**Background**

Teams preparing to mine icy ground at the Moon's poles need a machine that can practise the whole job on Earth: break hard ground, pick up the rubble and carry it away, for 15 days in a field trial. We need a lunar excavation rover with a loader bucket, driven by radio and powered by batteries. The trial ground is weak concrete of 1.5 to 2 MPa. Loads are tipped onto the ground about 500 m away.

**Goals**

- Carry 70 kg in the bucket at 1 m/s or more.
- Break the trial ground without help from another machine.
- Work 4 hours on a charge at an average of 700 W, from a 48 V system.
- Withstand 2,900 N head-on at the middle of the digging edge, and 1,350 N downward at its middle or at one corner.
- Keep the payload within half of the tipping load, as ISO 14397 asks of loaders.

**Constraints**

- Two rovers a year.
- Parts and shop work within EUR 45,000 a rover, with any tooling for it paid from the same sum.
- Fits a covered trailer: 3.8 m long, 1.35 m wide, 1.05 m high, in any pose of its tools.
- No more than 350 kg empty.
- At least 150 mm of ground clearance under the body.
- Wheels fasten by the site's pattern: four M12 x 1.5 studs on a 101.6 mm circle, with 60 degree cone seats.
- Outdoor use in abrasive dust and spray.
- Emergency stop on the machine and by radio, to ISO 13849 category 3. It must stop all motion and apply the brakes.
- Batteries are changed in the field by one person, with no single lift above 20 kg.

## Design

**What the ground asks for**

A bucket alone cannot win this material. Crushing a 20 mm slice across a 1.1 m bucket takes 1.1 × 0.02 × 1.5 MPa = 33 kN, while the rover weighs about 3.2 kN. So the ground is broken by blows first. A bought 230 V demolition hammer gives 41 J at 1,300 blows a minute, and the bucket collects the rubble.

**Hammer on the tail, batteries behind the axle**

The load sits 0.90 m ahead of the front axle. I estimate that without ballast 128 kg there lifts the rear wheels. Carrying the hammer beside the bucket would save turning round. But moving its 28 kg from 1.5 m behind that axle to 0.6 m ahead costs 28 × 2.1 / 0.90 = 65 kg of tipping load, and even with the ballast 70 kg would be 75% of what is left. The hammer therefore goes on the tail.

The two batteries stand at x = -535, behind the rear axle. Against a place amidships that gains 30 × 0.535 / 0.90 = 18 kg. Two 15 kg packs also meet the lifting limit, which one 30 kg pack would not.

Even so, 70 kg would be 51% of the tipping load at best, and 55% at the 0.90 m load point. Two steel plates, sawn to 186 × 215 mm from 40 mm stock, therefore hang under the tail, behind and below the batteries, each on four M8 screws. Their 25 kg lie 1.09 m behind the front axle and raise the tipping load to (128 × 0.90 + 25 × 1.09) / 0.90 = 158 kg. A jolt of 5 g pulls 1.2 kN on the 14 rivets round their panel, or about 90 N each.

**A sheet hull that carries the tools**

The hull is an octagonal box, 1,430 × 750 × 600 mm, of riveted 5052 aluminium. Walls and tub are 4 mm, end panels and deck 2.5 mm. Hull and frame come to about 58 kg. The same in steel would add 110 kg and break the mass limit. Laser cutting, bending and drilled rivet holes need no dies of our own, only drilling jigs.

Two 80 × 40 × 4 channels run from nose to tail. They join 6 mm backing plates behind the end panels, so that tool loads pass along the rails and not through thin skin.

**Four wheels that skid**

Tyres are 500 mm across. With 400 mm tyres the 138 mm hub flange would reach down to 131 mm, and the wall that it bolts to lower still. The airless spokes are the only springs.

Each wheel has a 750 W motor with a 60:1 planetary gearbox: 50 rpm, or 1.3 m/s.

- Pushing: 100 N m at four wheels gives 1,600 N continuously, and 180 N m gives 2,880 N. At a friction of 0.6 a 325 kg rover slips at 1,910 N.
- Turning on the spot: dragging 157 kg on the rear axle sideways takes 157 × 9.81 × 0.6 × 0.91 = 841 N m. Over a 995 mm track that is 423 N, or 106 N m, a wheel, above the continuous 100 N m but within the 180 N m peak for short turns.

Laden, the front axle carries about 306 kg. One wheel then puts 1.50 kN × 0.122 m + 0.90 kN × 0.25 m = 410 N m into its mounting. On a gearbox's 25 mm shaft that is 270 MPa, reversing. So a 42CrMo4 axle runs in two 30206 taper roller bearings in its own housing, where the 30 mm section sees 105 MPa. A jaw coupling passes only torque. A turned bell centres the gearbox, and a channel from hub to hub takes the bending that the walls would not bear.

The opposing gearmotors leave 78 mm between them. That sets the hull's width, and the tyres outside it bring the rover to 1,200 mm.

**Lift and tilt from the nose**

Two 6 kN electric actuators lie one above the other on the centre line. Hydraulics would lift more, but add a pump, oil and hoses in dust. The self-locking screws also hold the load without power.

With the arm lowest, bucket and payload ask for about 590 N m. The lower actuator's lever is 130 mm there, so even without help from the upper one it would pull only 4.5 kN. Tilting the bucket with its 70 kg takes 220 N m against 350 available.

A load of 1,350 N at the cutting edge's corner, 547 mm from the middle, twists the arm with 738 N m. Two closed 75 × 50 × 5 tubes of 6061 carry this at 12 MPa each. Open channels of that size would be about a hundred times softer in twist.

Two actuators held back at 9 kN and a push of 2.9 kN add to at most 20.9 kN, so each main pivot is sized for 10.5 kN. The pins are 20 mm, in dry bushes that need no grease in dust.

**A bucket that wears at its teeth**

The bucket is welded from S355: laser-cut plate, 5 mm for the back, 4 mm for the floor and 3 mm for the ends, and a sawn 70 × 8 mm bar for the cutting edge. Two skids lead edge loads round the heel to the arm. Seven teeth of 450 HB plate bolt on from below, so wear is replaced and not welded. Head-on, 2,900 N on one tooth puts 40 MPa of shear into its two M8 screws.

**Holding a hammer that shakes**

A milled aluminium spine runs under the hammer, and two steel cheeks join it to a rubber-lined clamp on the neck. The 2.5 kN pitch actuator is rated at 500 N m about the pivot, against about 105 N m of weight. The chisel reaches the ground 890 mm behind the hull, and the wheels feed it. Two elastic lanyards pull the chisel back onto the anvil. Both electronics trays stand on soft mounts tuned to 9 to 12 Hz, against 22 blows a second.

**Power, air and leads**

Two 51.2 V, 30 Ah packs hold 3.07 kWh. At most 206 A flows; the packs give 200 A continuously and 400 A for 10 s. The pitch actuator's lead runs along the left wall and signals mostly along the right. Leads to moving tools hang in loops. Four fans draw air through washable mats and keep the hull above outside pressure.

Louvres, fan ducts and mat holders are printed in ASA; moulds would never pay at two rovers a year.

**Building and reaching it**

Bulkheads go into the tub, then the walls with their fittings. Gearmotors hang on two screws each while the hubs come from outside. Hub ties, rails, end panels, ballast, batteries and trays follow, then arm, bucket and hammer, and last the lattice side panels, deck and wheels. A hub draws off outward while its gearmotor stays in place. A battery leaves upward once the rear deck and its strap are off.

**Check against the brief**

- Payload 70 kg: met by the actuators. The bucket holds 72 litres, 115 to 130 kg of soil, so load pins weigh each scoop, and the controllers bar lifting and travel above 70 kg.
- Speed: met, 1.3 m/s with the bucket's floor at most 28 degrees back. Rolled back further, the controllers allow only 0.5 m/s. The model's work cycle carries at 39 degrees, so its carrying pose must come down to 28.
- Breaking the ground: to be tested.
- Running time: not shown. 3.07 kWh / 700 W = 4.4 h, with little left for cold or ageing. The packs' usable energy must be measured at the trial's lowest temperature; under 2.8 kWh, larger packs are needed.
- Head-on and corner loads: to be tested. I estimate about 205 MPa in the bucket and 13 to 22 mm of sag under 1,350 N, with the corner load on the outermost tooth. Both are to be reckoned again for the edge's corner.
- Tipping: still open, even with the ballast. At full reach, where the load sits 0.93 m out, the rover tips at (128 × 0.90 + 25 × 1.09) / 0.93 = 153 kg, of which 70 kg is 46%, to be confirmed by a tipping test in that pose. The limit is 140 kg, and the 128 kg is my estimate; if the test falls short, the ballast must grow.
- Size: met, about 3.43 × 1.20 × 0.91 m at full reach.
- Mass: about 325 kg as drawn, ballast included; to be weighed.
- Ground clearance: 168 mm under the rivet heads with the tyres unloaded. It is met if they sink less than 18 mm under load; to be tested.
- Wheel pattern: met, four M12 × 1.5 studs on a 101.6 mm circle, with 60 degree cone seats.
- Dust and spray: to be tested.
- Emergency stop: two buttons and a radio receiver act on two channels, which drop both contactors and apply the brakes; category 3 is to be validated.
- Battery lift: met, 15 kg.
- Fifteen days' work: no fatigue sum yet. Axles, arm and hammer cradle need one before release.
- Cost: not costed. Quotes and shop hours, drilling jigs included, must be added up against EUR 45,000 before parts are ordered. Bought drives and hammer, laser-cut sheet and printed fittings serve it, and nothing needs a mould or die of its own.

Weak spots: the bucket tips out only at ground level, while the rover backs away, which is where the brief wants the loads. The limits that protect the loader's actuators in ramming lie in the controllers, with no mechanical relief. This stays open: the force with those limits failed must be worked out, and above the actuators' static 12 kN a mechanical relief must be added.

design.py (build123d, millimetres) builds the pieces and their assembly, and ends with product, the parts list, where each made piece names the folder of its shop programs. Its other words: bodies: what moves as one, the first standing still; joins: how the copies of a body hold; joints: a tree, each at 0 in the pose drawn; stops: copies that meet at the end of a range; loops: pins that close a linkage; couples: gears, screws, belts and cables; rolls: how it runs on the floor; springs: their two ends; cables: drawn only; order: each copy with the way it comes from, and how far; show: about six seconds of the product at work; along: threaded on before the wire is fixed; digs: goes into the ground; carries: the load of its use; yearly: how many are made in a year; spec: the ratings, loads, sizes and flows of such a product; drives: what moves each axis; tools: tool points with their payload; tolerances: datums, sizes and fits that matter, by piece. Part 1 of 5:

FILE: design.py
"""Lunar excavation rover: four-wheel skid steer, a loader bucket on the nose (+x), a breaker hammer on the tail."""
import math

from build123d import *


# ---------------------------------------------------------------- sizes

# Hull: an octagonal prism of riveted sheet, blown through with filtered air and drained by the tub's corner reliefs
# Riveted laps are bedded in polyurethane sealant, deck, lattice panels and the fittings in the skin in a sealant that stays soft
HULL_X, HULL_Y = 715, 375  # half length, half width
BELLY, DECK, CORNER = 170, 770, 200
WALL, WALL_R = 4, 5  # side walls and tub: thickness, inside bend radius
SKIN, SKIN_R = 2.5, 4  # end panels, deck, bulkheads
INNER = HULL_Y - WALL
MITRE = math.tan(math.radians(22.5))
SLOPE = (CORNER - SKIN + SKIN * MITRE) * math.sqrt(2)  # length of brow and chin
UPRIGHT = DECK - BELLY - 2 * CORNER - 2 * SKIN * MITRE  # height of the face between them
DECK_CORNER = HULL_X - CORNER - SKIN * math.sqrt(2)  # where the tops of deck and brow would meet
FLANGE, RIVET_IN = 28, 17
BROW_RIVETS, FACE_RIVETS, CHIN_RIVETS = (45, 145, 245), (30, 168), (35, 115, 195)
SEAM_RIVETS = (-330, -130, 130, 330)
STRIP_LEG, STRIP_RIVET, LIP, LIP_RIVET = 32, 19, 36, 22
TUB_RIVETS, TUB_RIVET_Z, TUB_SIDE, TUB_EAR = (70, 210, 350), 195, 215, 330
DECK_BAR = (1010, 16, 16)
BAR_SCREWS, BAR_SCREW_Z = (70, 210, 350, 490), DECK - SKIN - DECK_BAR[2] / 2
DECK_SEAM, SEAM_SCREW_OFF, SEAM_SCREWS, EDGE_SCREWS = 170, 11, (-325, -130, 130, 325), (0, 280, 470)
COVER_AT, COVER, COVER_LAP = (400, 215), (140, 190), 22  # a screwed cover in the front deck

# Side wall fittings: x, z and size
OVAL, OVAL_SIZE, OVAL_PITCH = (420, 690), (96, 66), (92, 72)  # intakes, 190 above the tyres
PORT, PORT_D, PORT_PITCH = (548, 631), 48, 48
MAT_LAP, MAT_T, DUCT_T = 4, 6, 12  # filter mats and what holds them behind the wall
FAN_D, FAN_PITCH, FAN_SIDE, FAN_T = 76, 71.5, 80, 25  # 80 mm fan
VENT, VENT_D, VENT_PITCH = (242, 688), 54, 54
EXHAUST, EXHAUST_D, EXHAUST_PITCH = (612, 425), 76, 70
LOUVRE_T, SLAT_T, SLAT_FALL, TAPPING_PILOT, TAPPING_CLEAR = 9, 4, 5, 2.8, 4
RADAR_Z, RADAR_SIZE, RADAR_PITCH = 282, (85, 70), (110, 40)
ISOLATOR, ISOLATOR_SIZE, ISOLATOR_PITCH = (-578, 540), (58, 78), (70, 60)  # left side only
LATTICE, LATTICE_Z = (1020, 290, 3), 490
CELL, RIB, CELL_R, CELL_DEPTH, LATTICE_RIM, LATTICE_BAND = 100, 9, 5.5, 2, 15, 260  # at the pockets' floor
LATTICE_SCREWS = [(s * x, z) for s in (-1, 1) for x, low in ((DECK_SEAM, -136), (501, -43)) for z in (low, 136)]  # those behind a wheel are reached between its spokes

# Frame
BULKHEAD_X, BULKHEAD_WINDOW, BULKHEAD_RIVETS = 142, (670, 425, 720), (330, 670)
BILGE_WINDOW, BILGE_PITCH, BILGE_Z = (190, 150), 230, 290  # three under the rails
RAIL, RAIL_T, RAIL_Y, RAIL_Z = (1340, 80, 40), 4, 50, 470  # channel, open outward
RAIL_BOLT = (168, 72)
RIB_BOLTS, MOUNT_X, MOUNT, MOUNT_STUD = (560, 652), (470, 240, 100, -100), (25, 20), 18
ACCESS = {6: 16, 8: 20}  # holes for a socket, across the channel from each nut or head
SADDLE, SADDLE_T, SADDLE_BOLT = (220, 40), 5, (90, 406)
BACKING_T, BACKING_R, BACKING_REACH, BACKING_WINDOW, WINDOW_START = 6, 9, 220, (150, 68), 25
TIE_H, TIE_BACK, TIE_TOE, TIE_FOOT_T, TIE_HOLE, TIE_PITCH = 134, 75, 20, 8, 76, 106  # channel from hub to hub; back and toe count from the axle
TIE_SHIM = 1  # chosen on assembly, from 0.3 to 2
BALLAST, BALLAST_AT, BALLAST_SCREWS = (186, 215, 40), (133, 257.5), (120, 150)  # under the tail's chin: size, place down the chin and from the middle, screw pitch

# Wheels; levels along a hub count outward from the side wall
AXLE_X, TYRE_R, TYRE_W, TYRE_IN = 455, 250, 205, 20
WHEEL_TURN = (143, 143, 37, 37)
BAND_R, RIM_R, RIM_T, SPOKES, SPOKE_T, TREAD_BLOCKS = 229, 141, 8, 48, 4, 36
STUD_CIRCLE, PILOT_D, WHEEL_SEAT, DISC_T, PILOT_END, CAP_T = 101.6, 70, 115, 6, 125, 4
STUD_L, STUD_KNURL, NUT_CONE, NUT_BOSS, NUT_THREAD = 35, 12.5, (14, 21), 3, 16  # M12 x 1.5 wheel studs and nuts with 60 degree seats
SEAT_DEPTH = (NUT_CONE[1] - NUT_CONE[0]) / 2 / math.tan(math.radians(30))
# Hub
HUB_SPIGOT, HUB_CIRCLE, HUB_FLANGE_D, HUB_FLANGE_T, HUB_BODY_D, HUB_END, SPIGOT_END = 90, 120, 138, 14, 80, 101, -14
BEARING_D, BEARING_OD, BEARING_T, CUP_W, CONE_W = 30, 62, 17.25, 14, 16  # taper roller bearing 30206
INNER_CUP, OUTER_CUP, SEAL_D, SEAL_W = 40, 73.75, 40, 7
AXLE_FLANGE_D, AXLE_FLANGE_T, STUB_D, STUB_ROOT, STUB_END = 128, 12, 25, 11, -34
CUP_SEAT = BEARING_OD - 0.07  # stays tight when the aluminium is hot
RING_BORE, RING_CORD, RING_STEP = 132, 2, 1.5  # O-ring between flange and wall, outside the screws
KEY, KEY_DEPTH = (32, 8, 7), 4  # DIN 6885 A
COUPLING_D, COUPLING_L, COUPLING_HUB, JAWS, JAW_ROOT = 65, 92, 35, 4, 42  # jaw coupling, size 28
CLAMP_RING, RING_SCREW_CIRCLE, KEY_IN = 21, 51, 2.5  # its hubs' taper clamping rings; how far a key lies inside a hub's back
BELL_FLANGE_T, BELL_WAIST_D, BELL_END_D, BELL_END_T = 12, 88, 112, 12
BELL_SCREW_CIRCLE, BELL_SCREW_HOLE, BELL_SCREW_WELL = 110, 6.6, (12, 4)  # two screws keep the gearmotor on the wall while the hub is off
GEARBOX_FACE, GEARBOX_PILOT, GEARBOX_CIRCLE, GEARBOX_FLANGE_T = -86, 80, 100, 10  # 90 frame planetary gearbox
GEARBOX_L, MOTOR_D, MOTOR_L, BRAKE_L, ENCODER_L = 100, 84, 95, 32, 23
MOTOR_TURN = (0, 0, -90, 90)  # the sockets point up at the front, and forward, clear of the battery trays, at the rear
MOTOR_BACK, MOTOR_SOCKET, PLUG_THREAD = -GEARBOX_L - MOTOR_L, MOTOR_D / 2 + 14, 8
MOTOR_PLUGS = {"Motor plug": (-GEARBOX_L - 30, 23, 27, 52), "Encoder plug": (MOTOR_BACK - BRAKE_L - ENCODER_L / 2, 12, 15, 38)}  # level, thread, diameter, length above the socket

# Nose plate, lift arm and bucket
PLATE_W, PLATE_T, PLATE_Z = 200, 15, (235, 715)
FACE_X = HULL_X - SKIN
PLATE_X = FACE_X + PLATE_T
PLATE_BOLT_Y, PLATE_BOLTS = 74, (410, 450, 490, 530)
GUSSET_Y, GUSSET_T, GUSSET_FLANGE, GUSSET_SCREWS, GUSSET_BOLTS = 95, 4, 34, (654.5, 671.5, 688.5, 705.5), (108, 150)
CLEVIS_L, CLEVIS_GAP, CLEVIS_T, CLEVIS_H, CLEVIS_TOP, CLEVIS_BOLT, CLEVIS_RAKE = 130, 40, 5, 42, 65, 46, 40
BRACKET_L, BRACKET_W, BRACKET_T, BRACKET_H, BRACKET_TOP, BRACKET_BOLT, BRACKET_RAKE = 70, 40, 6, 35, 50, 22, 24
PIVOT_D, BUSH_SEAT, BUSH_FLANGE, BUSH_L, EYE_D, PIN_PLAY, PIN_HEAD_T = 20, 23, 1.5, 16.5, 12, 0.06, 4
BUSH_OD = BUSH_SEAT + 0.05  # a wrapped bush is sold oversize, for an H7 bore
CIRCLIP = {PIVOT_D: (19, 1.2, 1.3), EYE_D: (11.5, 1, 1.1)}  # DIN 471: groove diameter, ring, groove width
LIFT_Z, ARM_L, ARM_Y, ARM_ANGLE = 305, 385, 71, -21
BEAM_H, BEAM_W, BEAM_T, BEAM_SETBACK, BEAM_RAKE = 75, 50, 5, 30, 33  # rectangular tube
BLOCK_L, BLOCK_W, BLOCK_LOW, BLOCK_SCREWS, BLOCK_THREAD = 108, 36, 20, (46, 92), 22
BEAM_TOP = BEAM_H - CLEVIS_H  # so the dumped bucket's bracket lies flat under the beams
BLOCK_TOP = BEAM_TOP - BEAM_T
BLOCK_SINK = 15  # countersink under a block, which clears the tip of a bucket bolt at the end of the dump
ROLL_BACK, HORN_L = 5, 24  # where the blocks' horns meet the floors of the bucket's clevises
CROSS, CROSS_D, SLEEVE_D, SPIGOT_L = (67, -4), 22, 25, 30  # cross bore from a block's pivot
BUCKET_W, FLOOR_T, BACK_T, FLOOR_L, BACK_H, BACK_ANGLE, BUCKET_ANGLE = 1100, 4, 5, 400, 395, 68, 28
END_L, END_H, END_T = 440, 365, 3
EDGE_W, EDGE_T, EDGE_LAND, EDGE_BEVEL = 70, 8, 3, 35  # the cutting edge is flush with the floor
SKID_W, SKID_T, CORNER_LAP = (58, 30), 6, 2  # ribs under the floor, at the heel and at the edge; how far plates lap at an open corner weld
DUMP = ARM_ANGLE - BUCKET_ANGLE - BACK_ANGLE
BUCKET_PIVOT, BUCKET_EYE, SPARE_EYE, BUCKET_PAD_H, BUCKET_PAD_T = 120, 240, 325, 285, 6  # up the back, from the heel
PAD_WINDOW, PAD_WINDOW_AT = (130, 72), 95  # between the clevises
TEETH, TOOTH_PITCH, TOOTH_W, TOOTH_TIP, TOOTH_T, TOOTH_OUT = 7, 140, 84, 16, 6, 55
TOOTH_HEEL, TOOTH_BOLTS, TOOTH_BEVEL = 40, (-54, -29), 45
ACTUATOR_Z = {"Lift": 560, "Tilt": 675}
ACTUATOR = {"Lift": (330, 200), "Tilt": (410, 254), "Pitch": (320, 200)}  # pin to pin drawn in, stroke
ROD_D, TUBE_D, GEAR_CASE, GEAR_START, CAN_D, CAN_L, CAN_AT = 26, 46, (78, 50, 64), 34, 58, 110, (66, 14)
LOAD_HEAD, LOAD_GLAND = 24, (65, -130)  # the head of a load pin holds its amplifier; the gland of both their leads
LOAD_LEAD_D, LOAD_LEAD_PITCH, GLAND_INSERT, INSERT_LEVEL = 4, 4.4, (11, 9), 16  # those leads, and the seal that they pass in the gland's mouth

# Hammer: u runs from the pivot toward the chisel, v upward
HAMMER_PIVOT, HAMMER_ANGLE, PITCH_FOOT, PITCH_EYE = (-700, 0, 695), 19, 185, (420, -117)
TAIL_BRACKET, TAIL_T, TAIL_R, TAIL_BOLTS, TAIL_BOLT_Y = (60, 212), 8, 12, (78, 136, 194), 64
KEEPER_FLANGE, KEEPER_AT, HEAD_R = 43, (16, 0), 22  # a screw through its flange keeps the tail pin from turning
CRADLE_W, CHEEK_T, SPINE_BOLTS, NECK_BOLTS = 60, 5, (225, 388), (-65, -86)
SPINE_TOP, SPINE_LOW, SPINE_END = -72, -102, 404  # under the motor
HANDLE_U, HANDLE_D, HANDLE_TUBE, HANDLE_SCREW, HANDLE_CAP_H, HEAD_LOW = 62, 34, 28, 25, 26, 40
NECK_U, NECK_D, NECK_W, LINER_T, LINER_ARC, CLAMP_R, CLAMP_SCREW, CLAMP_EAR, SPLIT = 420, 84, 30, 3, 174, 54, 62, 16, 1
THRUST_D, THRUST_T = 104, 4  # rubber between the neck clamp and each shoulder of the barrel
BARREL_U, HOLDER_U, HOLDER_END, CHISEL_AF, CHISEL_TIP, BLOW = 385, 660, 795, 28, 1140, 15
COLLAR_U, COLLAR_T, COLLAR_SCREW, COLLAR_EAR, COLLAR_EYE, CORD_D = 830, 12, 26, 13, 31, 11
SHANK_L, SHOULDER_D = 152, 44  # 28 x 152 breaker shank with its forged shoulder

# Deck and brow fittings
LAMP, LAMP_SIZE, LAMP_PITCH = (385, 334), (108, 34, 24), 80
DECK_BUTTON, DECK_BUTTON_CIRCLE, DECK_BUTTON_FLANGE, PUCK, AERIAL = (75, 0), 124, 9, (333, -180), (425, -285)
BOX_AT, BOX, BOX_T, BOX_R = (-294, -105), (350, 400, 130), 2, 10
INVERTER, INVERTER_FEET, INVERTER_LIFT, BOX_SCREWS = (324, 376, 128), (200, 320), 8, (270, 320)
INVERTER_FANS, INVERTER_FRAME, INVERTER_PAD = [(32, 68), (-91, 68)], (96, 7), (82, 4)
DECK_GLANDS, BROW_GLANDS, CAMERA, NOSE_STOP = ((-323, 150), (-323, 190)), ((65, -170), (65, -210)), (85, 200), (185, 240)
CAMERA_D, CAMERA_PITCH = 48, 66
MAINS_D, MAINS_Y, CLIP_X = 8, 250, (-240, -430)  # the hammer's cord and its clips
BUNDLE_D, CLIP_TAB, CLIP_BAND, CLIP_T = 14, 10, 2.8, 2  # the tail's three leads; a clip's screw and its outside, from what it holds
DECK_EARTH, FRAME_EARTH, TAG_T, TAG_L, TAG_D = (-215, 190), (-60, 738), 0.8, 21.5, 4.9  # earth studs and their ring terminals

# Batteries and electronics
BATTERY, BATTERY_X, BATTERY_Y, BATTERY_Z = (272, 184, 200), -535, 205, 350  # behind the rear axle, against the bucket's load
PAD_T, PAD_FITTED, LINER_SQUEEZE, BATTERY_PLAY = 8, 6, 0.5, 0.5
TRAY_LIP, TRAY_SCREWS, TRAY_SCREW_Z, HANGER_X, STRAP_X, STRAP_W = 30, (0, 48, 96), 18, 95, 37, 40  # from the middle of a battery's base
POST_D, POST_THREAD, POST_DRILL = 16, 15, 20
GUTTER, GUTTER_Z, GUTTER_RIVET = (260, 70, 38), 655, (100, 678)  # carries the harness along each wall
TRAYS, TRAY_W = {"Electronics tray": (355, 310), "Power tray": (0, 270)}, 560  # x, length
TRAY_Z = RAIL_Z + RAIL[1] / 2 + MOUNT[1]
BOARD, BOARD_R, BOARD_AT, BOARD_HOLES, STANDOFF = (130, 90, 1.6), 3, (285, -185), (120, 80), 10
BOARD_PLUGS = {"supply": (-45, 37), "can in": (-28, 37), "can out": (-11, 37), "safety": (19, 37), "hammer": (45, 37),
               **{f"lamp {k}": (-46 + 13 * k, -37) for k in range(4)}, **{f"fan {k}": (7 + 13 * k, -37) for k in range(4)}}
SOCKET_H = 10
MODULES = {  # size, sockets on top, places on the trays
    "Wheel controller": ((140, 120, 35), [(-50, 35), (-20, 35), (-50, -35), (-20, -35), (20, -35), (20, 35), (50, -35), (50, 35)], [(420, 0), (-52, 0)]),
    "Actuator bridge": ((60, 80, 22), [(-15, 25), (15, 25), (-15, -25), (15, -25), (15, 0)], [(260, 170), (350, 170), (440, 170)]),
    "Computer": ((110, 150, 55), [(x, y) for x in (-36, 0, 36) for y in (-50, 0, 50)], [(440, -185)]),
    "Stop receiver": ((80, 50, 30), [(-25, -12), (-25, 12), (25, -12), (25, 12)], [(295, -30)]),
    "Inertial unit": ((40, 40, 18), [(0, 0)], [(295, 40)]),
    "Main fuse": ((40, 110, 30), [(0, -35), (0, 35)], [(-100, 215)]),
    "Logic fuse": ((70, 30, 22), [(-20, 0), (20, 0)], [(-88, 110), (106, 0)]),
    "Energy meter": ((50, 110, 30), [(0, 40), (0, -40), (-12, 12), (-12, -12), (12, 0)], [(55, 0)]),
    "Contactor": ((70, 70, 60), [(-20, 20), (20, 20), (-20, -20), (20, -20)], [(-25, 238), (80, 238)]),
    "Fuse block": ((120, 130, 35), [(x, y) for x in (-40, 0, 40) for y in (-45, 0, 45)], [(20, 130)]),
    "Actuator converter": ((130, 120, 45), [(-45, 40), (45, 0)], [(-55, -150)]),
    "Actuator fuse block": ((96, 50, 32), [(x, y) for y in (-13, 13) for x in (-30, 0, 30)], [(-55, -245)]),
    "Logic converter": ((100, 80, 35), [(x, y) for y in (25, -25) for x in (-30, 0, 30)][:5], [(72, -130)]),
    "Safety relay": ((90, 80, 45), [(x, y) for y in (25, 0, -25) for x in (-28, 0, 28)], [(72, -225)]),
}

# Standard fasteners; machine screws with no lock nut or lock washer are set with thread lock, which also seals them (a dry patch next to polycarbonate)
CLEAR = {3: 3.4, 4: 4.5, 5: 5.5, 6: 6.6, 8: 9, 10: 11, 12: 13}
SUNK_HEAD = {8: (17.9, 5)}  # ISO 10642: head, key
ACROSS_FLATS = {6: 10, 8: 13, 10: 16}
CAP_HEAD = {3: (5.5, 2.5), 6: (10, 5), 8: (13, 6), 10: (16, 8)}  # ISO 4762: head, key
BUTTON_HEAD = {4: (7.6, 2.5), 5: (9.5, 3), 6: (10.5, 4), 8: (14, 5), 10: (17.5, 6)}  # ISO 7380: head, key
LOCK_NUT = {6: (5.2, 7), 8: (6.8, 9.2), 10: (8.4, 11.4)}  # ISO 7040: hexagon, whole height
CLINCH = {5: (6.4, 8.7, 2), 6: (8.7, 11, 4), 8: (10.5, 12.7, 5.5)}  # shank, body, height
WASHER = {5: (5.3, 15, 1), 8: (8.7, 13.5, 2.5), 10: (10.5, 20, 2)}  # bore, outside, thickness
RIVET_D, RIVET_HOLE = 4.8, 5

# ---------------------------------------------------------------- places

UP = (Align.CENTER, Align.CENTER, Align.MIN)
DOWN = (Align.CENTER, Align.CENTER, Align.MAX)
FLIP, HALF_TURN = Rot(180, 0, 0), Rot(0, 0, 180)
SIDEWAYS, LENGTHWAYS = Plane.XZ.location, Plane.YZ.location  # a piece's z along -y; along +x
SIDES, ENDS = (-1, 1), (Location(), HALF_TURN)  # right, left; nose, tail


def both(values):
    return sorted({s * v for v in values for s in SIDES})


def corners(length, width):
    return [(a * length / 2, b * width / 2) for a in SIDES for b in SIDES]


def polar(radius, angle):
    return radius * math.cos(math.radians(angle)), radius * math.sin(math.radians(angle))


def circle_of(d, count, start=0):
    return [polar(d / 2, start + 360 * k / count) for k in range(count)]


def spread(frames, points, level=0):
    """Each point on each frame, at a level above it."""
    return [frame * Pos(x, y, level) for frame in frames for x, y in points]


def under(places, grip):
    """Where the nuts of these screws sit."""
    return [place * Pos(0, 0, -grip) * FLIP for place in places]


def on_washers(name, d):
    return spread(AT[name], [(0, 0)], WASHER[d][2])


def across(x, y, z):
    """A place whose axis points away from the middle plane."""
    return Pos(x, y, z) * (HALF_TURN if y > 0 else Location()) * SIDEWAYS


def on_sides(points, level=0):
    return [across(x, side * (HULL_Y + level), z) for side in SIDES for x, z in points]


def facet(x, z, fall):
    """A frame on the skin: x runs down the profile, z points out."""
    return Pos(x, 0, z) * Rot(0, fall, 0)


def aimed(start, end):
    """An actuator's frame: x from its rear pin toward its eye."""
    way = end - start
    return Pos(start) * ENDS[way.X < 0] * Rot(0, -math.degrees(math.atan2(way.Z, abs(way.X))), 0)


BROW = [end * facet(HULL_X - CORNER - SKIN * MITRE, DECK - SKIN, 45) for end in ENDS]
FACE = [end * facet(FACE_X, DECK - CORNER - SKIN * MITRE, 90) for end in ENDS]
CHIN = [end * facet(FACE_X, BELLY + CORNER + SKIN * MITRE, 135) for end in ENDS]
SUNK = Pos(0, 0, -SKIN)
ON_DECK = Pos(0, 0, DECK)
BOX_BASE = ON_DECK * Pos(*BOX_AT)
HUBS = [across(x, side * HULL_Y, TYRE_R) for x in (AXLE_X, -AXLE_X) for side in SIDES]
WHEELS = [hub * Rot(0, 0, turn) for hub, turn in zip(HUBS, WHEEL_TURN)]
GEARBOXES = [hub * Pos(0, 0, GEARBOX_FACE) * Rot(0, 0, turn) for hub, turn in zip(HUBS, MOTOR_TURN)]
OUTPUTS = [wheel * Pos(0, 0, GEARBOX_FACE) for wheel in WHEELS]
AXLE_KEY, OUTPUT_KEY = STUB_ROOT - KEY_IN - KEY[0] / 2, STUB_ROOT - COUPLING_L - GEARBOX_FACE + KEY_IN + KEY[0] / 2
ARM = Pos(PLATE_X + CLEVIS_H, 0, LIFT_Z) * Rot(0, -ARM_ANGLE, 0)
ARM_TIP = ARM * Pos(ARM_L, 0, 0)
ARM_ENDS = [ARM, ARM_TIP * HALF_TURN]
ARM_HALF = ARM_Y + BLOCK_W / 2 + BEAM_T
BACK_TURN = Rot(0, -BACK_ANGLE, 0)
BUCKET = ARM_TIP * Rot(0, ARM_ANGLE - BUCKET_ANGLE, 0) * Pos(-(BACK_TURN * Pos(BUCKET_PIVOT, 0, BUCKET_PAD_T + CLEVIS_H)).position)
BACK = BUCKET * BACK_TURN  # x up the back plate, z out behind it
HAMMER = Pos(*HAMMER_PIVOT) * HALF_TURN * Rot(0, HAMMER_ANGLE, 0)
NECK = HAMMER * Pos(NECK_U, 0, 0) * LENGTHWAYS
COLLARS = [HAMMER * Pos(COLLAR_U, 0, 0) * LENGTHWAYS * end for end in ENDS]
CLEVISES = spread([facet(PLATE_X, LIFT_Z, 90), BACK * Pos(BUCKET_PIVOT, 0, BUCKET_PAD_T)], [(0, -ARM_Y), (0, ARM_Y)])
BRACKETS = [*(facet(PLATE_X, z, 90) for z in ACTUATOR_Z.values()), CHIN[1] * Pos(PITCH_FOOT, 0), BACK * Pos(BUCKET_EYE, 0, BUCKET_PAD_T)]
BRACKET_PINS = spread(BRACKETS, [(0, 0)], BRACKET_H)
FOOT = {name: place.position for name, place in zip(ACTUATOR, BRACKET_PINS)}
EYE = {"Lift": (ARM_ENDS[1] * Pos(CROSS[0], 0, CROSS[1])).position, "Tilt": BRACKET_PINS[3].position, "Pitch": (HAMMER * Pos(PITCH_EYE[0], 0, PITCH_EYE[1])).position}
RAM = {name: aimed(FOOT[name], EYE[name]) for name in ACTUATOR}
RAM["Pitch"] *= FLIP  # all three motors point to the left
OUT = {name: (EYE[name] - FOOT[name]).length - ACTUATOR[name][0] for name in ACTUATOR}  # how far each rod stands out
PIVOT_GRIP, CRADLE_GRIP = CLEVIS_GAP + 2 * CLEVIS_T, CRADLE_W + 2 * CHEEK_T
TAIL_GAP = CRADLE_W + 2 * BUSH_FLANGE + 1
TAIL_GRIP = TAIL_GAP + 2 * TAIL_T
TIE_END = INNER - WALL - BELL_FLANGE_T - TIE_SHIM - TIE_FOOT_T
TIE_HOLES, BELL_THREADS = ([polar(HUB_CIRCLE / 2, angle) for angle in angles] for angles in ((120, 240), (0, 60, 180, 300)))
BELL_SCREWS = circle_of(BELL_SCREW_CIRCLE, 2, 90)
NOSE_STRIP_L = INNER - PLATE_W / 2 - 3
CLEVIS_HOLES, BRACKET_HOLES = [(-CLEVIS_BOLT, 0), (CLEVIS_BOLT, 0)], [(-BRACKET_BOLT, 0), (BRACKET_BOLT, 0)]
END_RIVETS = [(frames[0] * Pos(s, 0, -RIVET_IN)).position for frames, row in ((BROW, BROW_RIVETS), (FACE, FACE_RIVETS), (CHIN, CHIN_RIVETS)) for s in row]
RAIL_LOW = RAIL_Z - RAIL[1] / 2
POST_Y, POST_L, HANGER_L = (BATTERY[1] + POST_D) / 2 + BATTERY_PLAY, BATTERY[2] + PAD_FITTED, RAIL_LOW - BATTERY_Z


def feet(name):
    """The tapped holes under a module: four in a large one, two on a diagonal in a small one; each make has its own pattern"""
    length, width, _ = MODULES[name][0]
    return corners(length - 16, width - 16)[::1 if length > 100 else 3]


AT = {}  # the places of each piece's copies; a fastener's z points the way it comes from

# Hull
AT["Belly tub"] = [Pos(0, 0, BELLY)]
AT["Right wall"], AT["Left wall"] = ([place] for place in on_sides([(0, 0)], -WALL))
for k, end in enumerate(("Nose", "Tail")):
    AT[f"{end} brow"], AT[f"{end} face"], AT[f"{end} chin"] = [BROW[k] * SUNK], [FACE[k] * SUNK], [CHIN[k] * SUNK]
    AT[f"{end} backing"] = [FACE[k] * Pos(0, 0, -SKIN - BACKING_T)]
STRIP_CORNERS = [[face * HALF_TURN, face * Pos(UPRIGHT, 0)] for face in FACE]
AT["Nose strip"] = spread(STRIP_CORNERS[0], [(0, y) for y in both([INNER - 1 - NOSE_STRIP_L / 2])])
AT["Tail strip"] = STRIP_CORNERS[1]
AT["Deck strip"] = [end * Pos(DECK_CORNER, 0, DECK) for end in ENDS]
AT["Deck cover"] = spread([ON_DECK], [COVER_AT])
AT["Bulkhead"] = [end * Pos(BULKHEAD_X, 0, 0) * LENGTHWAYS for end in ENDS]
AT["Rail saddle"] = [end * Pos(BULKHEAD_X + SKIN, 0, RAIL_LOW) * Rot(-90, 0, 0) for end in ENDS]
AT["Rail"] = [end * Pos(0, RAIL_Y, RAIL_Z) * Rot(-90, 0, 0) for end in ENDS]
AT["Backing rib"] = [end * Pos(0, y, 0) * SIDEWAYS for end in ENDS for y in (BACKING_T - RAIL_Y, RAIL_Y)]
AT["Deck bar"] = [end * Pos(0, DECK_BAR[1] / 2 - INNER, DECK - SKIN - DECK_BAR[2] / 2) for end in ENDS]
AT["Front deck"], AT["Middle deck"], AT["Rear deck"] = [ON_DECK * SUNK], [ON_DECK * SUNK], [HALF_TURN * ON_DECK * SUNK]
AT["Lattice panel"] = on_sides([(0, LATTICE_Z)])
AT["Wall rivet"] = on_sides([(s * p.X, p.Z) for p in END_RIVETS for s in SIDES] + [(x, z) for x in both([DECK_SEAM]) for z in BULKHEAD_RIVETS])
AT["Tub rivet"] = on_sides([(x, TUB_RIVET_Z) for x in both(TUB_RIVETS)])
AT["Floor rivet"] = spread([Pos(0, 0, BELLY) * FLIP], [(x, y) for x in both([DECK_SEAM]) for y in SEAM_SCREWS])
AT["Lip rivet"] = spread(CHIN, [(SLOPE - LIP_RIVET, y) for y in SEAM_RIVETS], WALL)
STRIP_ROWS = [both([INNER - 1 - NOSE_STRIP_L / 2 + s * 100 for s in SIDES]), SEAM_RIVETS]
AT["Strip rivet"] = [frames[k] * Pos(s, y, SKIN) for k in (0, 1) for y in STRIP_ROWS[k]
                     for frames, s in ((BROW, SLOPE - STRIP_RIVET), (FACE, STRIP_RIVET), (FACE, UPRIGHT - STRIP_RIVET), (CHIN, STRIP_RIVET))]
AT["Bar screw"] = on_sides([(x, BAR_SCREW_Z) for x in both(BAR_SCREWS)])
AT["Deck rivet"] = spread(AT["Deck strip"], [(-STRIP_RIVET, y) for y in SEAM_RIVETS], SKIN)
AT["Strip screw"] = spread(BROW, [(STRIP_RIVET, y) for y in SEAM_RIVETS], SKIN)
COVER_HOLES = [(a * (COVER[0] - COVER_LAP) / 2, b * (COVER[1] - COVER_LAP) / 2) for a in (-1, 0, 1) for b in (-1, 0, 1) if a or b]
AT["Cover screw"] = spread(AT["Deck cover"], COVER_HOLES, SKIN)
AT["Brow nut"], AT["Cover nut"] = under(AT["Strip screw"], 2 * SKIN), under(AT["Cover screw"], 2 * SKIN)
AT["Deck screw"] = spread([ON_DECK], [(x, y) for x in both(EDGE_SCREWS) for y in both([INNER - DECK_BAR[1] / 2])])
SEAM_HOLES = spread([end * ON_DECK for end in ENDS], [(DECK_SEAM + s * SEAM_SCREW_OFF, y) for s in SIDES for y in SEAM_SCREWS])
AT["Seam screw"] = [hole for hole in SEAM_HOLES if hole.position.X > 0 or abs(hole.position.Y - BOX_AT[1]) > BOX[1] / 2]  # none under the deck box
AT["Lattice screw"] = spread(AT["Lattice panel"], LATTICE_SCREWS, LATTICE[2])
AT["Seam nut"] = under(SEAM_HOLES, 2 * SKIN)
AT["Wall nut"] = under(spread(AT["Lattice panel"], [p for p in LATTICE_SCREWS if abs(p[0]) > DECK_SEAM]), WALL)
AT["Bulkhead nut"] = under([end * p for end in ENDS for p in on_sides([(x, LATTICE_Z + z) for x, z in LATTICE_SCREWS if x == DECK_SEAM])], WALL + SKIN)
AT["Saddle bolt"] = under(spread(AT["Bulkhead"], [(s * SADDLE_BOLT[0], SADDLE_BOLT[1]) for s in SIDES]), 0)
AT["Saddle nut"] = under(AT["Saddle bolt"], SKIN + SADDLE_T)
AT["Rail bolt"] = spread([Pos(0, 0, RAIL_LOW - SADDLE_T) * FLIP], corners(2 * RAIL_BOLT[0], 2 * RAIL_BOLT[1]))
AT["Rail nut"] = under(AT["Rail bolt"], SADDLE_T + RAIL_T)
AT["Rib bolt"] = [across(x, s * (RAIL_Y + RAIL_T), RAIL_Z) for x in both(RIB_BOLTS) for s in SIDES]
AT["Rib nut"] = under(AT["Rib bolt"], RAIL_T + BACKING_T)
AT["Ballast plate"] = spread(CHIN[1:], [(BALLAST_AT[0], s * BALLAST_AT[1]) for s in SIDES])
AT["Ballast screw"] = spread(AT["Ballast plate"], corners(*BALLAST_SCREWS), BALLAST[2])
AT["Ballast nut"] = under(AT["Ballast screw"], BALLAST[2] + SKIN)

# Fittings
INTAKES, PORTS, EXHAUSTS = (on_sides([(s * x, z) for s in SIDES]) for x, z in (OVAL, PORT, EXHAUST))
AT["Fan duct"], AT["Port holder"] = (spread(ports, [(0, 0)], -WALL - DUCT_T) for ports in (INTAKES, PORTS))
AT["Oval filter"], AT["Round filter"] = (spread(ports, [(0, 0)], -WALL - MAT_T) for ports in (INTAKES, PORTS))
AT["Port screw"] = [p for k in range(4) for p in spread([INTAKES[k]], corners(*OVAL_PITCH)) + spread([PORTS[k]], corners(PORT_PITCH, PORT_PITCH))]
AT["Fan"] = AT["Fan duct"]
AT["Fan screw"] = under(spread(AT["Fan"], corners(FAN_PITCH, FAN_PITCH)[::3]), FAN_T)
AT["Vent louvre"] = on_sides([VENT], -WALL - LOUVRE_T)
AT["Vent screw"] = spread(AT["Vent louvre"], corners(VENT_PITCH, VENT_PITCH), WALL + LOUVRE_T)
AT["Fan louvre"] = spread(EXHAUSTS, [(0, 0)], -WALL - LOUVRE_T)
AT["Louvre screw"] = spread(EXHAUSTS, corners(EXHAUST_PITCH, EXHAUST_PITCH)[::3])
AT["Side radar"] = on_sides([(0, RADAR_Z)], -WALL)
AT["Radar screw"] = spread(AT["Side radar"], corners(*RADAR_PITCH), WALL)
AT["Isolator switch"] = on_sides([ISOLATOR], -WALL)[1:]
AT["Isolator screw"] = spread(AT["Isolator switch"], corners(*ISOLATOR_PITCH), WALL)
AT["Camera"] = spread(BROW, [CAMERA], -SKIN)
AT["Camera screw"] = spread(AT["Camera"], circle_of(CAMERA_PITCH, 2, 90), SKIN)
AT["Stop button body"] = AT["Stop button head"] = spread(BROW[:1], [NOSE_STOP])
AT["Stop button contacts"] = under(AT["Stop button body"], SKIN)
AT["Gland"] = spread(BROW, BROW_GLANDS) + spread([ON_DECK], DECK_GLANDS) + spread(BROW[:1], [LOAD_GLAND])
AT["Gland nut"] = under(AT["Gland"], SKIN)
AT["Gland insert"] = spread(AT["Gland"][-1:], [(0, 0)], INSERT_LEVEL)
LOAD_LEADS = [(0, s * LOAD_LEAD_PITCH / 2) for s in SIDES]
AT["Lamp"] = spread([ON_DECK], corners(2 * LAMP[0], 2 * LAMP[1])[::-1])
AT["Lamp screw"] = under(spread(AT["Lamp"], circle_of(LAMP_PITCH, 2)), SKIN)
AT["Deck stop button base"] = AT["Deck stop button head"] = spread([ON_DECK], [DECK_BUTTON])
AT["Button screw"] = spread(AT["Deck stop button base"], circle_of(DECK_BUTTON_CIRCLE, 3, 60), DECK_BUTTON_FLANGE)
AT["Button nut"] = under(AT["Button screw"], DECK_BUTTON_FLANGE + SKIN)
AT["Satellite antenna"], AT["Stub antenna"] = spread([ON_DECK], [PUCK]), spread([ON_DECK], [AERIAL])
AT["Antenna nut"] = under(AT["Satellite antenna"] + AT["Stub antenna"], SKIN)
AT["Inverter"] = [BOX_BASE]
AT["Inverter filter"] = [BOX_BASE * across(x, INVERTER[1] / 2 + 1, z) for x, z in INVERTER_FANS]
AT["Inverter screw"] = under(spread([BOX_BASE * Pos(-20, 0)], corners(*INVERTER_FEET)), SKIN)
AT["Deck box"] = [BOX_BASE * Pos(0, 0, INVERTER[2])]
AT["Box washer"] = spread(AT["Deck box"], corners(*BOX_SCREWS), BOX_T)
AT["Box screw"] = on_washers("Box washer", 5)
AT["Cord clip"] = spread([ON_DECK], [(x, MAINS_Y + MAINS_D / 2 + CLIP_TAB) for x in CLIP_X])
AT["Bundle clip"] = [Pos(-x, RAIL_BOLT[1], RAIL_LOW + RAIL[1]) for x in MOUNT_X[1::-1]]
AT["Clip screw"] = spread(AT["Cord clip"] + AT["Bundle clip"], [(0, 0)], CLIP_T)
AT["Clip nut"] = under(AT["Cord clip"], SKIN) + under(AT["Bundle clip"], RAIL_T)
EARTH_STUDS = [ON_DECK * Pos(*DECK_EARTH) * Rot(0, 0, -90), AT["Bulkhead"][1] * Pos(*FRAME_EARTH) * HALF_TURN * FLIP]
AT["Earth tag"] = EARTH_STUDS[:1] + under(EARTH_STUDS, SKIN)
AT["Earth stud"] = [EARTH_STUDS[0] * Pos(0, 0, TAG_T), EARTH_STUDS[1]]
AT["Earth nut"] = under(EARTH_STUDS, SKIN + TAG_T)

# Batteries and electronics
AT["Cable gutter"] = [end * Pos(0, GUTTER[1] / 2 - INNER, GUTTER_Z) for end in ENDS]
AT["Gutter rivet"] = on_sides([(s * GUTTER_RIVET[0], GUTTER_RIVET[1]) for s in SIDES])
AT["Battery"] = [Pos(BATTERY_X, s * BATTERY_Y, BATTERY_Z) for s in SIDES]
AT["Battery tray"] = [pack * SUNK * turn for pack, turn in zip(AT["Battery"], ENDS[::-1])]
AT["Tray wall screw"] = on_sides([(BATTERY_X - x, BATTERY_Z + TRAY_SCREW_Z) for x in TRAY_SCREWS])
AT["Tray clinch nut"] = under(AT["Tray wall screw"], WALL + SKIN)
AT["Tray hanger"] = spread(AT["Battery tray"], [(s * HANGER_X, RAIL_BOLT[1] - BATTERY_Y) for s in SIDES], SKIN)
AT["Hanger screw"] = spread(AT["Tray hanger"], [(0, 0)], HANGER_L + RAIL_T)
AT["Battery post"] = spread(AT["Battery"], [(STRAP_X, s * POST_Y) for s in SIDES])
AT["Battery tray screw"] = under([p for pair in zip(AT["Tray hanger"], AT["Battery post"]) for p in pair], SKIN)
AT["Battery strap"] = spread(AT["Battery"], [(STRAP_X, 0)], POST_L)
AT["Battery pad"] = spread(AT["Battery strap"], [(0, 0)], -PAD_T)
AT["Strap screw"] = spread(AT["Battery post"], [(0, 0)], POST_L + SKIN)
AT["Rubber mount"] = [Pos(x, s * RAIL_BOLT[1], TRAY_Z - MOUNT[1]) for s in SIDES for x in MOUNT_X]
AT["Mount nut"] = under(AT["Rubber mount"], RAIL_T)
AT["Tray nut"] = spread(AT["Rubber mount"], [(0, 0)], MOUNT[1] + SKIN)
for name, (x, _) in TRAYS.items():
    AT[name] = [Pos(x, 0, TRAY_Z)]
for name, (_, _, spots) in MODULES.items():
    AT[name] = [Pos(x, y, TRAY_Z + SKIN) for x, y in spots]
AT["Wheel controller"][1] *= HALF_TURN
AT["Logic fuse"][1] *= Rot(0, 0, 90)
AT["Module screw"] = under([p for name in MODULES for p in spread(AT[name], feet(name))], SKIN)
AT["Control board"] = [Pos(*BOARD_AT, TRAY_Z + SKIN + STANDOFF)]
AT["Standoff"] = spread(AT["Control board"], corners(*BOARD_HOLES), -STANDOFF)
AT["Standoff screw"] = under(AT["Standoff"], SKIN)
AT["Board screw"] = spread(AT["Control board"], corners(*BOARD_HOLES), BOARD[2])

# Wheel drives
AT["Hub housing"] = HUBS
AT["Gearbox bell"] = [hub * ENDS[hub.position.X * hub.position.Y > 0] for hub in HUBS]
AT["Bell screw"] = spread(HUBS, BELL_SCREWS)
HUB_HOLES = spread(HUBS, circle_of(HUB_CIRCLE, 6), HUB_FLANGE_T)
UNDER_TIE = [round(AXLE_X - abs(hole.position.X)) == HUB_CIRCLE / 4 for hole in HUB_HOLES]
AT["Hub screw"] = [hole for hole, tied in zip(HUB_HOLES, UNDER_TIE) if not tied]
AT["Tie screw"] = [hole for hole, tied in zip(HUB_HOLES, UNDER_TIE) if tied]
AT["Tie nut"] = under(AT["Tie screw"], HULL_Y + HUB_FLANGE_T - TIE_END)
AT["Hub tie"] = [end * facet(AXLE_X - TIE_BACK, TYRE_R, 90) for end in ENDS]
AT["Tie foot"] = [end * Pos(AXLE_X, y, TYRE_R) * SIDEWAYS for end in ENDS for y in (-TIE_END, TIE_END + TIE_FOOT_T)]
AT["Tie shim"] = [end * Pos(AXLE_X, y, TYRE_R) * SIDEWAYS for end in ENDS for y in (-TIE_END - TIE_FOOT_T, TIE_END + TIE_FOOT_T + TIE_SHIM)]
AT["Bearing cup"] = [hub * seat for hub in HUBS for seat in (Pos(0, 0, OUTER_CUP), Pos(0, 0, INNER_CUP) * FLIP)]
AT["Bearing cone"] = AT["Bearing cup"]
AT["Shaft seal"] = under(HUBS, -HUB_END)
AT["Hub O-ring"] = spread(HUBS, [(0, 0)], RING_STEP / 2)
AT["Axle locknut"] = under(WHEELS, BEARING_T - INNER_CUP)
AT["Axle"] = AT["Tyre"] = AT["Wheel spokes"] = AT["Wheel centre"] = WHEELS
AT["Wheel stud"] = under(spread(WHEELS, circle_of(STUD_CIRCLE, 4), WHEEL_SEAT), AXLE_FLANGE_T)
AT["Wheel nut"] = spread(WHEELS, circle_of(STUD_CIRCLE, 4), WHEEL_SEAT + DISC_T + NUT_BOSS)
AT["Hub cap"] = spread(WHEELS, [(0, 0)], PILOT_END)
AT["Hub cap screw"] = spread(WHEELS, [(0, 0)], PILOT_END + CAP_T)
AT["Axle key"] = [wheel * Pos(STUB_D / 2 - KEY_DEPTH, 0, AXLE_KEY) * Rot(0, 90, 0) for wheel in WHEELS]
AT["Gearbox key"] = [shaft * Pos(STUB_D / 2 - KEY_DEPTH, 0, OUTPUT_KEY) * Rot(0, 90, 0) for shaft in OUTPUTS]
AT["Coupling"] = [wheel * half for wheel in WHEELS for half in (Pos(0, 0, STUB_ROOT) * FLIP, Pos(0, 0, STUB_ROOT - COUPLING_L))]
AT["Coupling spider"] = spread(WHEELS, [(0, 0)], STUB_ROOT - COUPLING_L / 2)
AT["Gearbox case"] = AT["Motor stator"] = AT["Motor brake"] = AT["Motor encoder"] = GEARBOXES
AT["Gearbox output"] = AT["Motor rotor"] = OUTPUTS
AT["Gearbox screw"] = under(spread(GEARBOXES, circle_of(GEARBOX_CIRCLE, 4, 45)), GEARBOX_FLANGE_T)
for name, (level, *_) in MOTOR_PLUGS.items():
    AT[name] = [gearbox * Pos(0, MOTOR_SOCKET, level) * Rot(-90, 0, 0) for gearbox in GEARBOXES]

# Loader
AT["Nose plate"] = [Pos(FACE_X, 0, 0) * LENGTHWAYS]
AT["Plate bolt"] = spread(AT["Nose plate"], [(s * PLATE_BOLT_Y, z) for s in SIDES for z in PLATE_BOLTS], PLATE_T)
AT["Plate nut"] = under(AT["Plate bolt"], PLATE_T + SKIN + BACKING_T)
AT["Right gusset"], AT["Left gusset"] = [Pos(FACE_X, GUSSET_T - GUSSET_Y, PLATE_Z[1]) * SIDEWAYS], [Pos(FACE_X, GUSSET_Y, PLATE_Z[1]) * SIDEWAYS]
AT["Gusset screw"] = spread(AT["Nose plate"], [(s * PLATE_BOLT_Y, z) for s in SIDES for z in GUSSET_SCREWS], PLATE_T)
AT["Gusset clinch nut"] = under(AT["Gusset screw"], PLATE_T + GUSSET_T)
AT["Gusset bolt"] = spread(BROW[:1], [(along, s * PLATE_BOLT_Y) for s in SIDES for along in GUSSET_BOLTS], GUSSET_T)
AT["Gusset nut"] = under(AT["Gusset bolt"], GUSSET_T + SKIN + BACKING_T)
AT["Pivot clevis"], AT["Actuator bracket"] = CLEVISES, BRACKETS
AT["Clevis screw"] = spread(CLEVISES[:2], CLEVIS_HOLES, CLEVIS_T)
AT["Bracket screw"] = spread(BRACKETS[:2], BRACKET_HOLES, BRACKET_T)
AT["Pivot pin"] = [clevis * across(0, s * PIVOT_GRIP / 2, CLEVIS_H) for clevis, s in zip(CLEVISES, SIDES * 2)]
AT["Load pin"] = [pin * across(0, -BRACKET_W / 2, 0) for pin in BRACKET_PINS[:2]]
AT["Actuator pin"] = [pin * across(0, BRACKET_W / 2, 0) for pin in BRACKET_PINS[2:]]
AT["Right beam"], AT["Left beam"] = ([ARM * Pos(0, s * (ARM_HALF - BEAM_W / 2), BEAM_TOP - BEAM_H / 2)] for s in SIDES)
AT["Pivot block"] = [end * Pos(0, s * ARM_Y + BLOCK_W / 2, 0) * SIDEWAYS for end in ARM_ENDS for s in SIDES]
AT["Block screw"] = spread(ARM_ENDS, [(x, s * ARM_Y) for s in SIDES for x in BLOCK_SCREWS], BEAM_TOP)
AT["Arm bush"] = [block * face for block in AT["Pivot block"] for face in (FLIP, Pos(0, 0, BLOCK_W))]
AT["Cross bar"] = [ARM * Pos(CROSS[0], 0, CROSS[1]) * SIDEWAYS]
AT["Cross sleeve"] = [ARM_ENDS[1] * across(CROSS[0], s * (ARM_Y - BLOCK_W / 2), CROSS[1]) * FLIP for s in SIDES]
AT["Cross pin"] = [ARM_ENDS[1] * across(CROSS[0], 0, CROSS[1])]
AT["Bucket floor"], AT["Bucket back"], AT["Bucket bracket"] = [BUCKET], [BACK * Pos(0, 0, -BACK_T)], [BACK]
AT["Bucket skid"] = spread([BUCKET], [(0, s * ARM_Y) for s in SIDES], -SKID_T)
AT["Bucket end"] = [BUCKET * Pos(0, y, 0) * SIDEWAYS for y in (END_T - BUCKET_W / 2, BUCKET_W / 2)]
AT["Cutting edge"] = [BUCKET * Pos(FLOOR_L, 0, FLOOR_T - EDGE_T)]
AT["Tooth"] = spread(AT["Cutting edge"], [(0, (k - TEETH // 2) * TOOTH_PITCH) for k in range(TEETH)], -TOOTH_T)
AT["Tooth screw"] = under(spread(AT["Tooth"], [(x, 0) for x in TOOTH_BOLTS]), 0)
AT["Bucket washer"] = under(spread(CLEVISES[2:], CLEVIS_HOLES), BUCKET_PAD_T + BACK_T)
AT["Bucket bolt"] = on_washers("Bucket washer", 10)
AT["Bucket nut"] = spread(CLEVISES[2:], CLEVIS_HOLES, CLEVIS_T)
AT["Eye bracket bolt"] = spread(BRACKETS[3:], BRACKET_HOLES, BRACKET_T)
AT["Eye bracket nut"] = under(AT["Eye bracket bolt"], BRACKET_T + BUCKET_PAD_T + BACK_T)
for name in ACTUATOR:
    AT[f"{name} actuator housing"] = AT[f"{name} actuator motor"] = AT[f"{name} actuator tube"] = AT[f"{name} actuator cap"] = [RAM[name]]
    AT[f"{name} actuator rod"] = [RAM[name] * Pos(OUT[name], 0, 0)]

# Hammer
AT["Right tail bracket"] = AT["Left tail bracket"] = BROW[1:]
AT["Tail bolt"] = spread(BROW[1:], [(along, s * TAIL_BOLT_Y) for s in SIDES for along in TAIL_BOLTS], TAIL_T)
AT["Tail nut"] = under(AT["Tail bolt"], TAIL_T + SKIN + BACKING_T)
AT["Chin bolt"] = spread(BRACKETS[2:3], BRACKET_HOLES, BRACKET_T)
AT["Chin nut"] = under(AT["Chin bolt"], BRACKET_T + SKIN + BACKING_T)
AT["Tail pin"] = [HAMMER * across(0, TAIL_GRIP / 2, 0)]
AT["Keeper screw"] = spread(AT["Tail pin"], [KEEPER_AT], PIN_HEAD_T)
AT["Cradle head"] = [HAMMER * Pos(0, CRADLE_W / 2, 0) * SIDEWAYS]
AT["Cradle bush"] = [HAMMER * across(0, s * CRADLE_W / 2, 0) for s in SIDES]
AT["Cradle cheek"] = [HAMMER * Pos(0, y, 0) * SIDEWAYS for y in (-CRADLE_W / 2, CRADLE_GRIP / 2)]
HEAD_BOLTS = [(u, (SPINE_TOP + SPINE_LOW) / 2) for u in SPINE_BOLTS]
CRADLE_HOLES = HEAD_BOLTS + [(NECK_U + NECK_W / 2, v) for v in NECK_BOLTS]
AT["Cradle bolt"] = [HAMMER * across(u, -CRADLE_GRIP / 2, v) for u, v in CRADLE_HOLES]
AT["Cradle nut"] = under(AT["Cradle bolt"], CRADLE_GRIP)
AT["Cradle pin"] = [HAMMER * across(PITCH_EYE[0], CRADLE_GRIP / 2, PITCH_EYE[1])]
AT["Cradle spacer"] = [HAMMER * across(PITCH_EYE[0], s * CRADLE_W / 2, PITCH_EYE[1]) * FLIP for s in SIDES]
AT["Handle cap"] = [AT["Cradle head"][0] * Pos(HANDLE_U, 0)]
AT["Handle screw"] = spread([HAMMER], [(HANDLE_U + s * HANDLE_SCREW, 0) for s in SIDES], HANDLE_CAP_H)
AT["Handle nut"] = under(AT["Handle screw"], HANDLE_CAP_H + HEAD_LOW)
AT["Neck saddle"] = AT["Neck cap"] = [NECK]
AT["Neck liner"] = [NECK * HALF_TURN, NECK]
AT["Thrust pad"] = [half * Pos(0, 0, level) for half in AT["Neck liner"] for level in (-THRUST_T, NECK_W)]
AT["Neck washer"] = spread([HAMMER], [(NECK_U + NECK_W / 2, s * CLAMP_SCREW) for s in SIDES], CLAMP_EAR)
AT["Neck screw"] = on_washers("Neck washer", 8)
for name in ("Hammer housing", "Hammer handle", "Hammer barrel", "Hammer tool holder", "Chisel", "Upper lanyard", "Lower lanyard"):
    AT[name] = [HAMMER]
AT["Chisel collar"] = COLLARS
AT["Collar screw"] = [half * Pos(COLLAR_SCREW, COLLAR_EAR, COLLAR_T / 2) * Rot(-90, 0, 0) for half in COLLARS]
AT["Collar nut"] = under(AT["Collar screw"], 2 * COLLAR_EAR)
PIN_END_PLAY = 0.6
AT["Pivot circlip"] = under(AT["Pivot pin"], PIVOT_GRIP + PIN_END_PLAY) + under(AT["Tail pin"], TAIL_GRIP + PIN_END_PLAY)
AT["Eye circlip"] = [p for name, grip in (("Load pin", BRACKET_W), ("Actuator pin", BRACKET_W), ("Cradle pin", CRADLE_GRIP)) for p in under(AT[name], grip + PIN_END_PLAY)]
AT["Eye circlip"] += under([AT["Cross pin"][0] * end for end in (Location(), FLIP)], ARM_HALF + PIN_END_PLAY)

# ---------------------------------------------------------------- features, used inside BuildPart


def plate(outline, t, radius=0, plane=Plane.XY, mode=Mode.ADD):
    """A polygon extruded by t; a point (x, y, r) is rounded by its own radius."""
    with BuildSketch(plane) as sketch:
        points = [p[:2] for p in outline]
        area = sum(a[0] * b[1] - a[1] * b[0] for a, b in zip(points, points[1:] + points[:1]))
        Polygon(*points[::1 if area > 0 else -1], align=None)
        for x, y, *own in outline:
            if r := (own[0] if own else radius):
                fillet(sketch.vertices().sort_by_distance((x, y))[0], r)
    extrude(sketch.sketch, t, dir=plane.z_dir, mode=mode)


def slab(length, width, height, radius, at=(0, 0, 0), mode=Mode.ADD):
    """A block with rounded upright edges."""
    with BuildSketch(Plane(origin=at)) as sketch:
        RectangleRounded(length, width, radius)
    extrude(sketch.sketch, height, mode=mode)


def turned(profile, mode=Mode.ADD):
    """A body of revolution about z, through points (diameter, z)."""
    with BuildSketch(Plane.XZ) as sketch:
        Polygon(*[(d / 2, z) for d, z in profile], align=None)
    revolve(sketch.sketch, Axis.Z, mode=mode)


def groove(d, flanks):
    """A turned recess down to d, between two levels."""
    turned([(d, flanks[0]), (d, flanks[1]), (d + 6, flanks[1]), (d + 6, flanks[0])], Mode.SUBTRACT)


def rod(d, start, end, plane=Plane.XY, at=((0, 0),), mode=Mode.ADD):
    """Cylinders square to a plane, from one level to another."""
    with BuildSketch(plane.offset(start)) as sketch:
        with Locations(*at):
            Circle(d / 2)
    extrude(sketch.sketch, end - start, mode=mode)


def bore(d, start, end, plane=Plane.XY, at=((0, 0),)):
    rod(d, start, end, plane, at, Mode.SUBTRACT)


def hexagon(flats, start, end, plane=Plane.XY, mode=Mode.ADD):
    with BuildSketch(plane.offset(start)) as sketch:
        RegularPolygon(flats / 2, 6, major_radius=False)
    extrude(sketch.sketch, end - start, mode=mode)


def sectors(inner, outer, start, end, count, arc, first=0):
    """Parts of a ring, evenly spaced round z."""
    with BuildSketch(Plane.XY.offset(start)) as sketch:
        with PolarLocations(0, count, first):
            Polygon(polar(inner / 4, -arc / 2), polar(outer, -arc / 2), polar(outer, arc / 2), polar(inner / 4, arc / 2), align=None)
        Circle(outer / 2, mode=Mode.INTERSECT)
        Circle(inner / 2, mode=Mode.SUBTRACT)
    extrude(sketch.sketch, end - start)


def seat(d, t, at=(0, 0), lead=0.5):
    """A through bore with a lead-in at each mouth."""
    bore(d, 0, t, at=[at])
    with Locations(Pos(*at, 0), Pos(*at, t) * FLIP):
        Cone(d / 2 + lead, d / 2, lead, align=UP, mode=Mode.SUBTRACT)


def fold(a, b, angle, t, radius, leg):
    """A flange on the edge a-b of a sheet that lies left of it; a positive angle folds up.
    leg: its flat length, or its outline between the bend's ends as (along the edge, outward[, radius])."""
    a, b = Vector(*a), Vector(*b)
    width, along = (b - a).length, (b - a).normalized()
    hinge = Axis(a + Vector(0, 0, t + radius if angle > 0 else -radius), along if angle < 0 else -along)
    revolve(Face(Wire.make_polygon([a, b, b + Vector(0, 0, t), a + Vector(0, 0, t)])), hinge, abs(angle))
    rim = leg if isinstance(leg, list) else [(0, leg, t), (width, leg, t)]
    with BuildPart(mode=Mode.PRIVATE) as flat:
        plate([(0, 0), *[(p[0], -p[1], *p[2:]) for p in rim], (width, 0)], t, plane=Plane(a, along, (0, 0, 1)))
    add(flat.part.rotate(hinge, abs(angle)))


def pierce(part, piece, holes, copy=0, depth=32):
    """Holes for the fasteners and fittings that pass through a piece: {their name: diameter}."""
    box, home = part.part.bounding_box(), AT[piece][copy].inverse()
    for name, d in holes.items():
        places = [home * place for place in AT[name]]
        places = [p for p in places if all(low - depth < v < high + depth for low, v, high in zip(box.min, p.position, box.max))]
        with Locations(*[p * Pos(0, 0, 0.5) for p in places]):
            Cylinder(d / 2, depth, align=DOWN, mode=Mode.SUBTRACT)


def oval(length, width):
    """A face bounded by four arcs."""
    a, b = length / 2, width / 2
    small = b - 0.6 * (a - b)
    large = (a * a + b * b - 2 * a * small) / (2 * (b - small))
    x, y = polar(small, math.degrees(math.atan2(large - b, a - small)))
    x += a - small
    with BuildSketch() as sketch:
        with BuildLine():
            for s in SIDES:
                ThreePointArc((s * x, -s * y), (s * a, 0), (s * x, s * y))
                ThreePointArc((s * x, s * y), (0, s * b), (-s * x, s * y))
        make_face()
    return sketch.sketch


def lug(width, along, height, radius):
    """A cheek's outline for fold: a short square root, then two edges tangent to a boss round the pin."""
    root, rays = 14, []
    for x, turn in ((0, 1), (width, -1)):
        reach = math.hypot(along - x, height - root)
        rays.append(math.atan2(height - root, along - x) + turn * math.asin(radius / reach))
    run = width * math.sin(rays[1]) / math.sin(rays[1] - rays[0])
    return [(0, root), (run * math.cos(rays[0]), root + run * math.sin(rays[0]), radius), (width, root)]


# ---------------------------------------------------------------- hull


def make_belly_tub():
    """The floor, with ears that double the walls at the hubs and a lip under each chin"""
    x = HULL_X - CORNER - SKIN * MITRE + WALL - SKIN - WALL_R * MITRE
    y, side = INNER - WALL - WALL_R, x - 4
    low, high = (z - BELLY - WALL - WALL_R for z in (TUB_SIDE, TUB_EAR))
    ear = [(0, low), (-40, low + 40), (-40, high, 15), (150, high, 15), (200, low, 15)]
    with BuildPart() as tub:
        half = [(side, -y), (side, 3 - y), (x, 3 - y), (x, y - 3), (side, y - 3), (side, y)]
        plate(half + [(-a, -b) for a, b in half], WALL)
        for s in SIDES:
            fold((-s * side, -s * y), (s * side, -s * y), 90, WALL, WALL_R, ear + [(2 * side - p[0], *p[1:]) for p in ear[::-1]])
            fold((s * x, s * (3 - y)), (s * x, s * (y - 3)), 45, WALL, WALL_R, LIP)
        pierce(tub, "Belly tub", {"Hub housing": HUB_SPIGOT + 1, "Hub screw": CLEAR[8], "Tie screw": CLEAR[8], "Bell screw": BELL_SCREW_HOLE,
                                  "Tub rivet": RIVET_HOLE, "Floor rivet": RIVET_HOLE, "Lip rivet": RIVET_HOLE})
    return tub.part
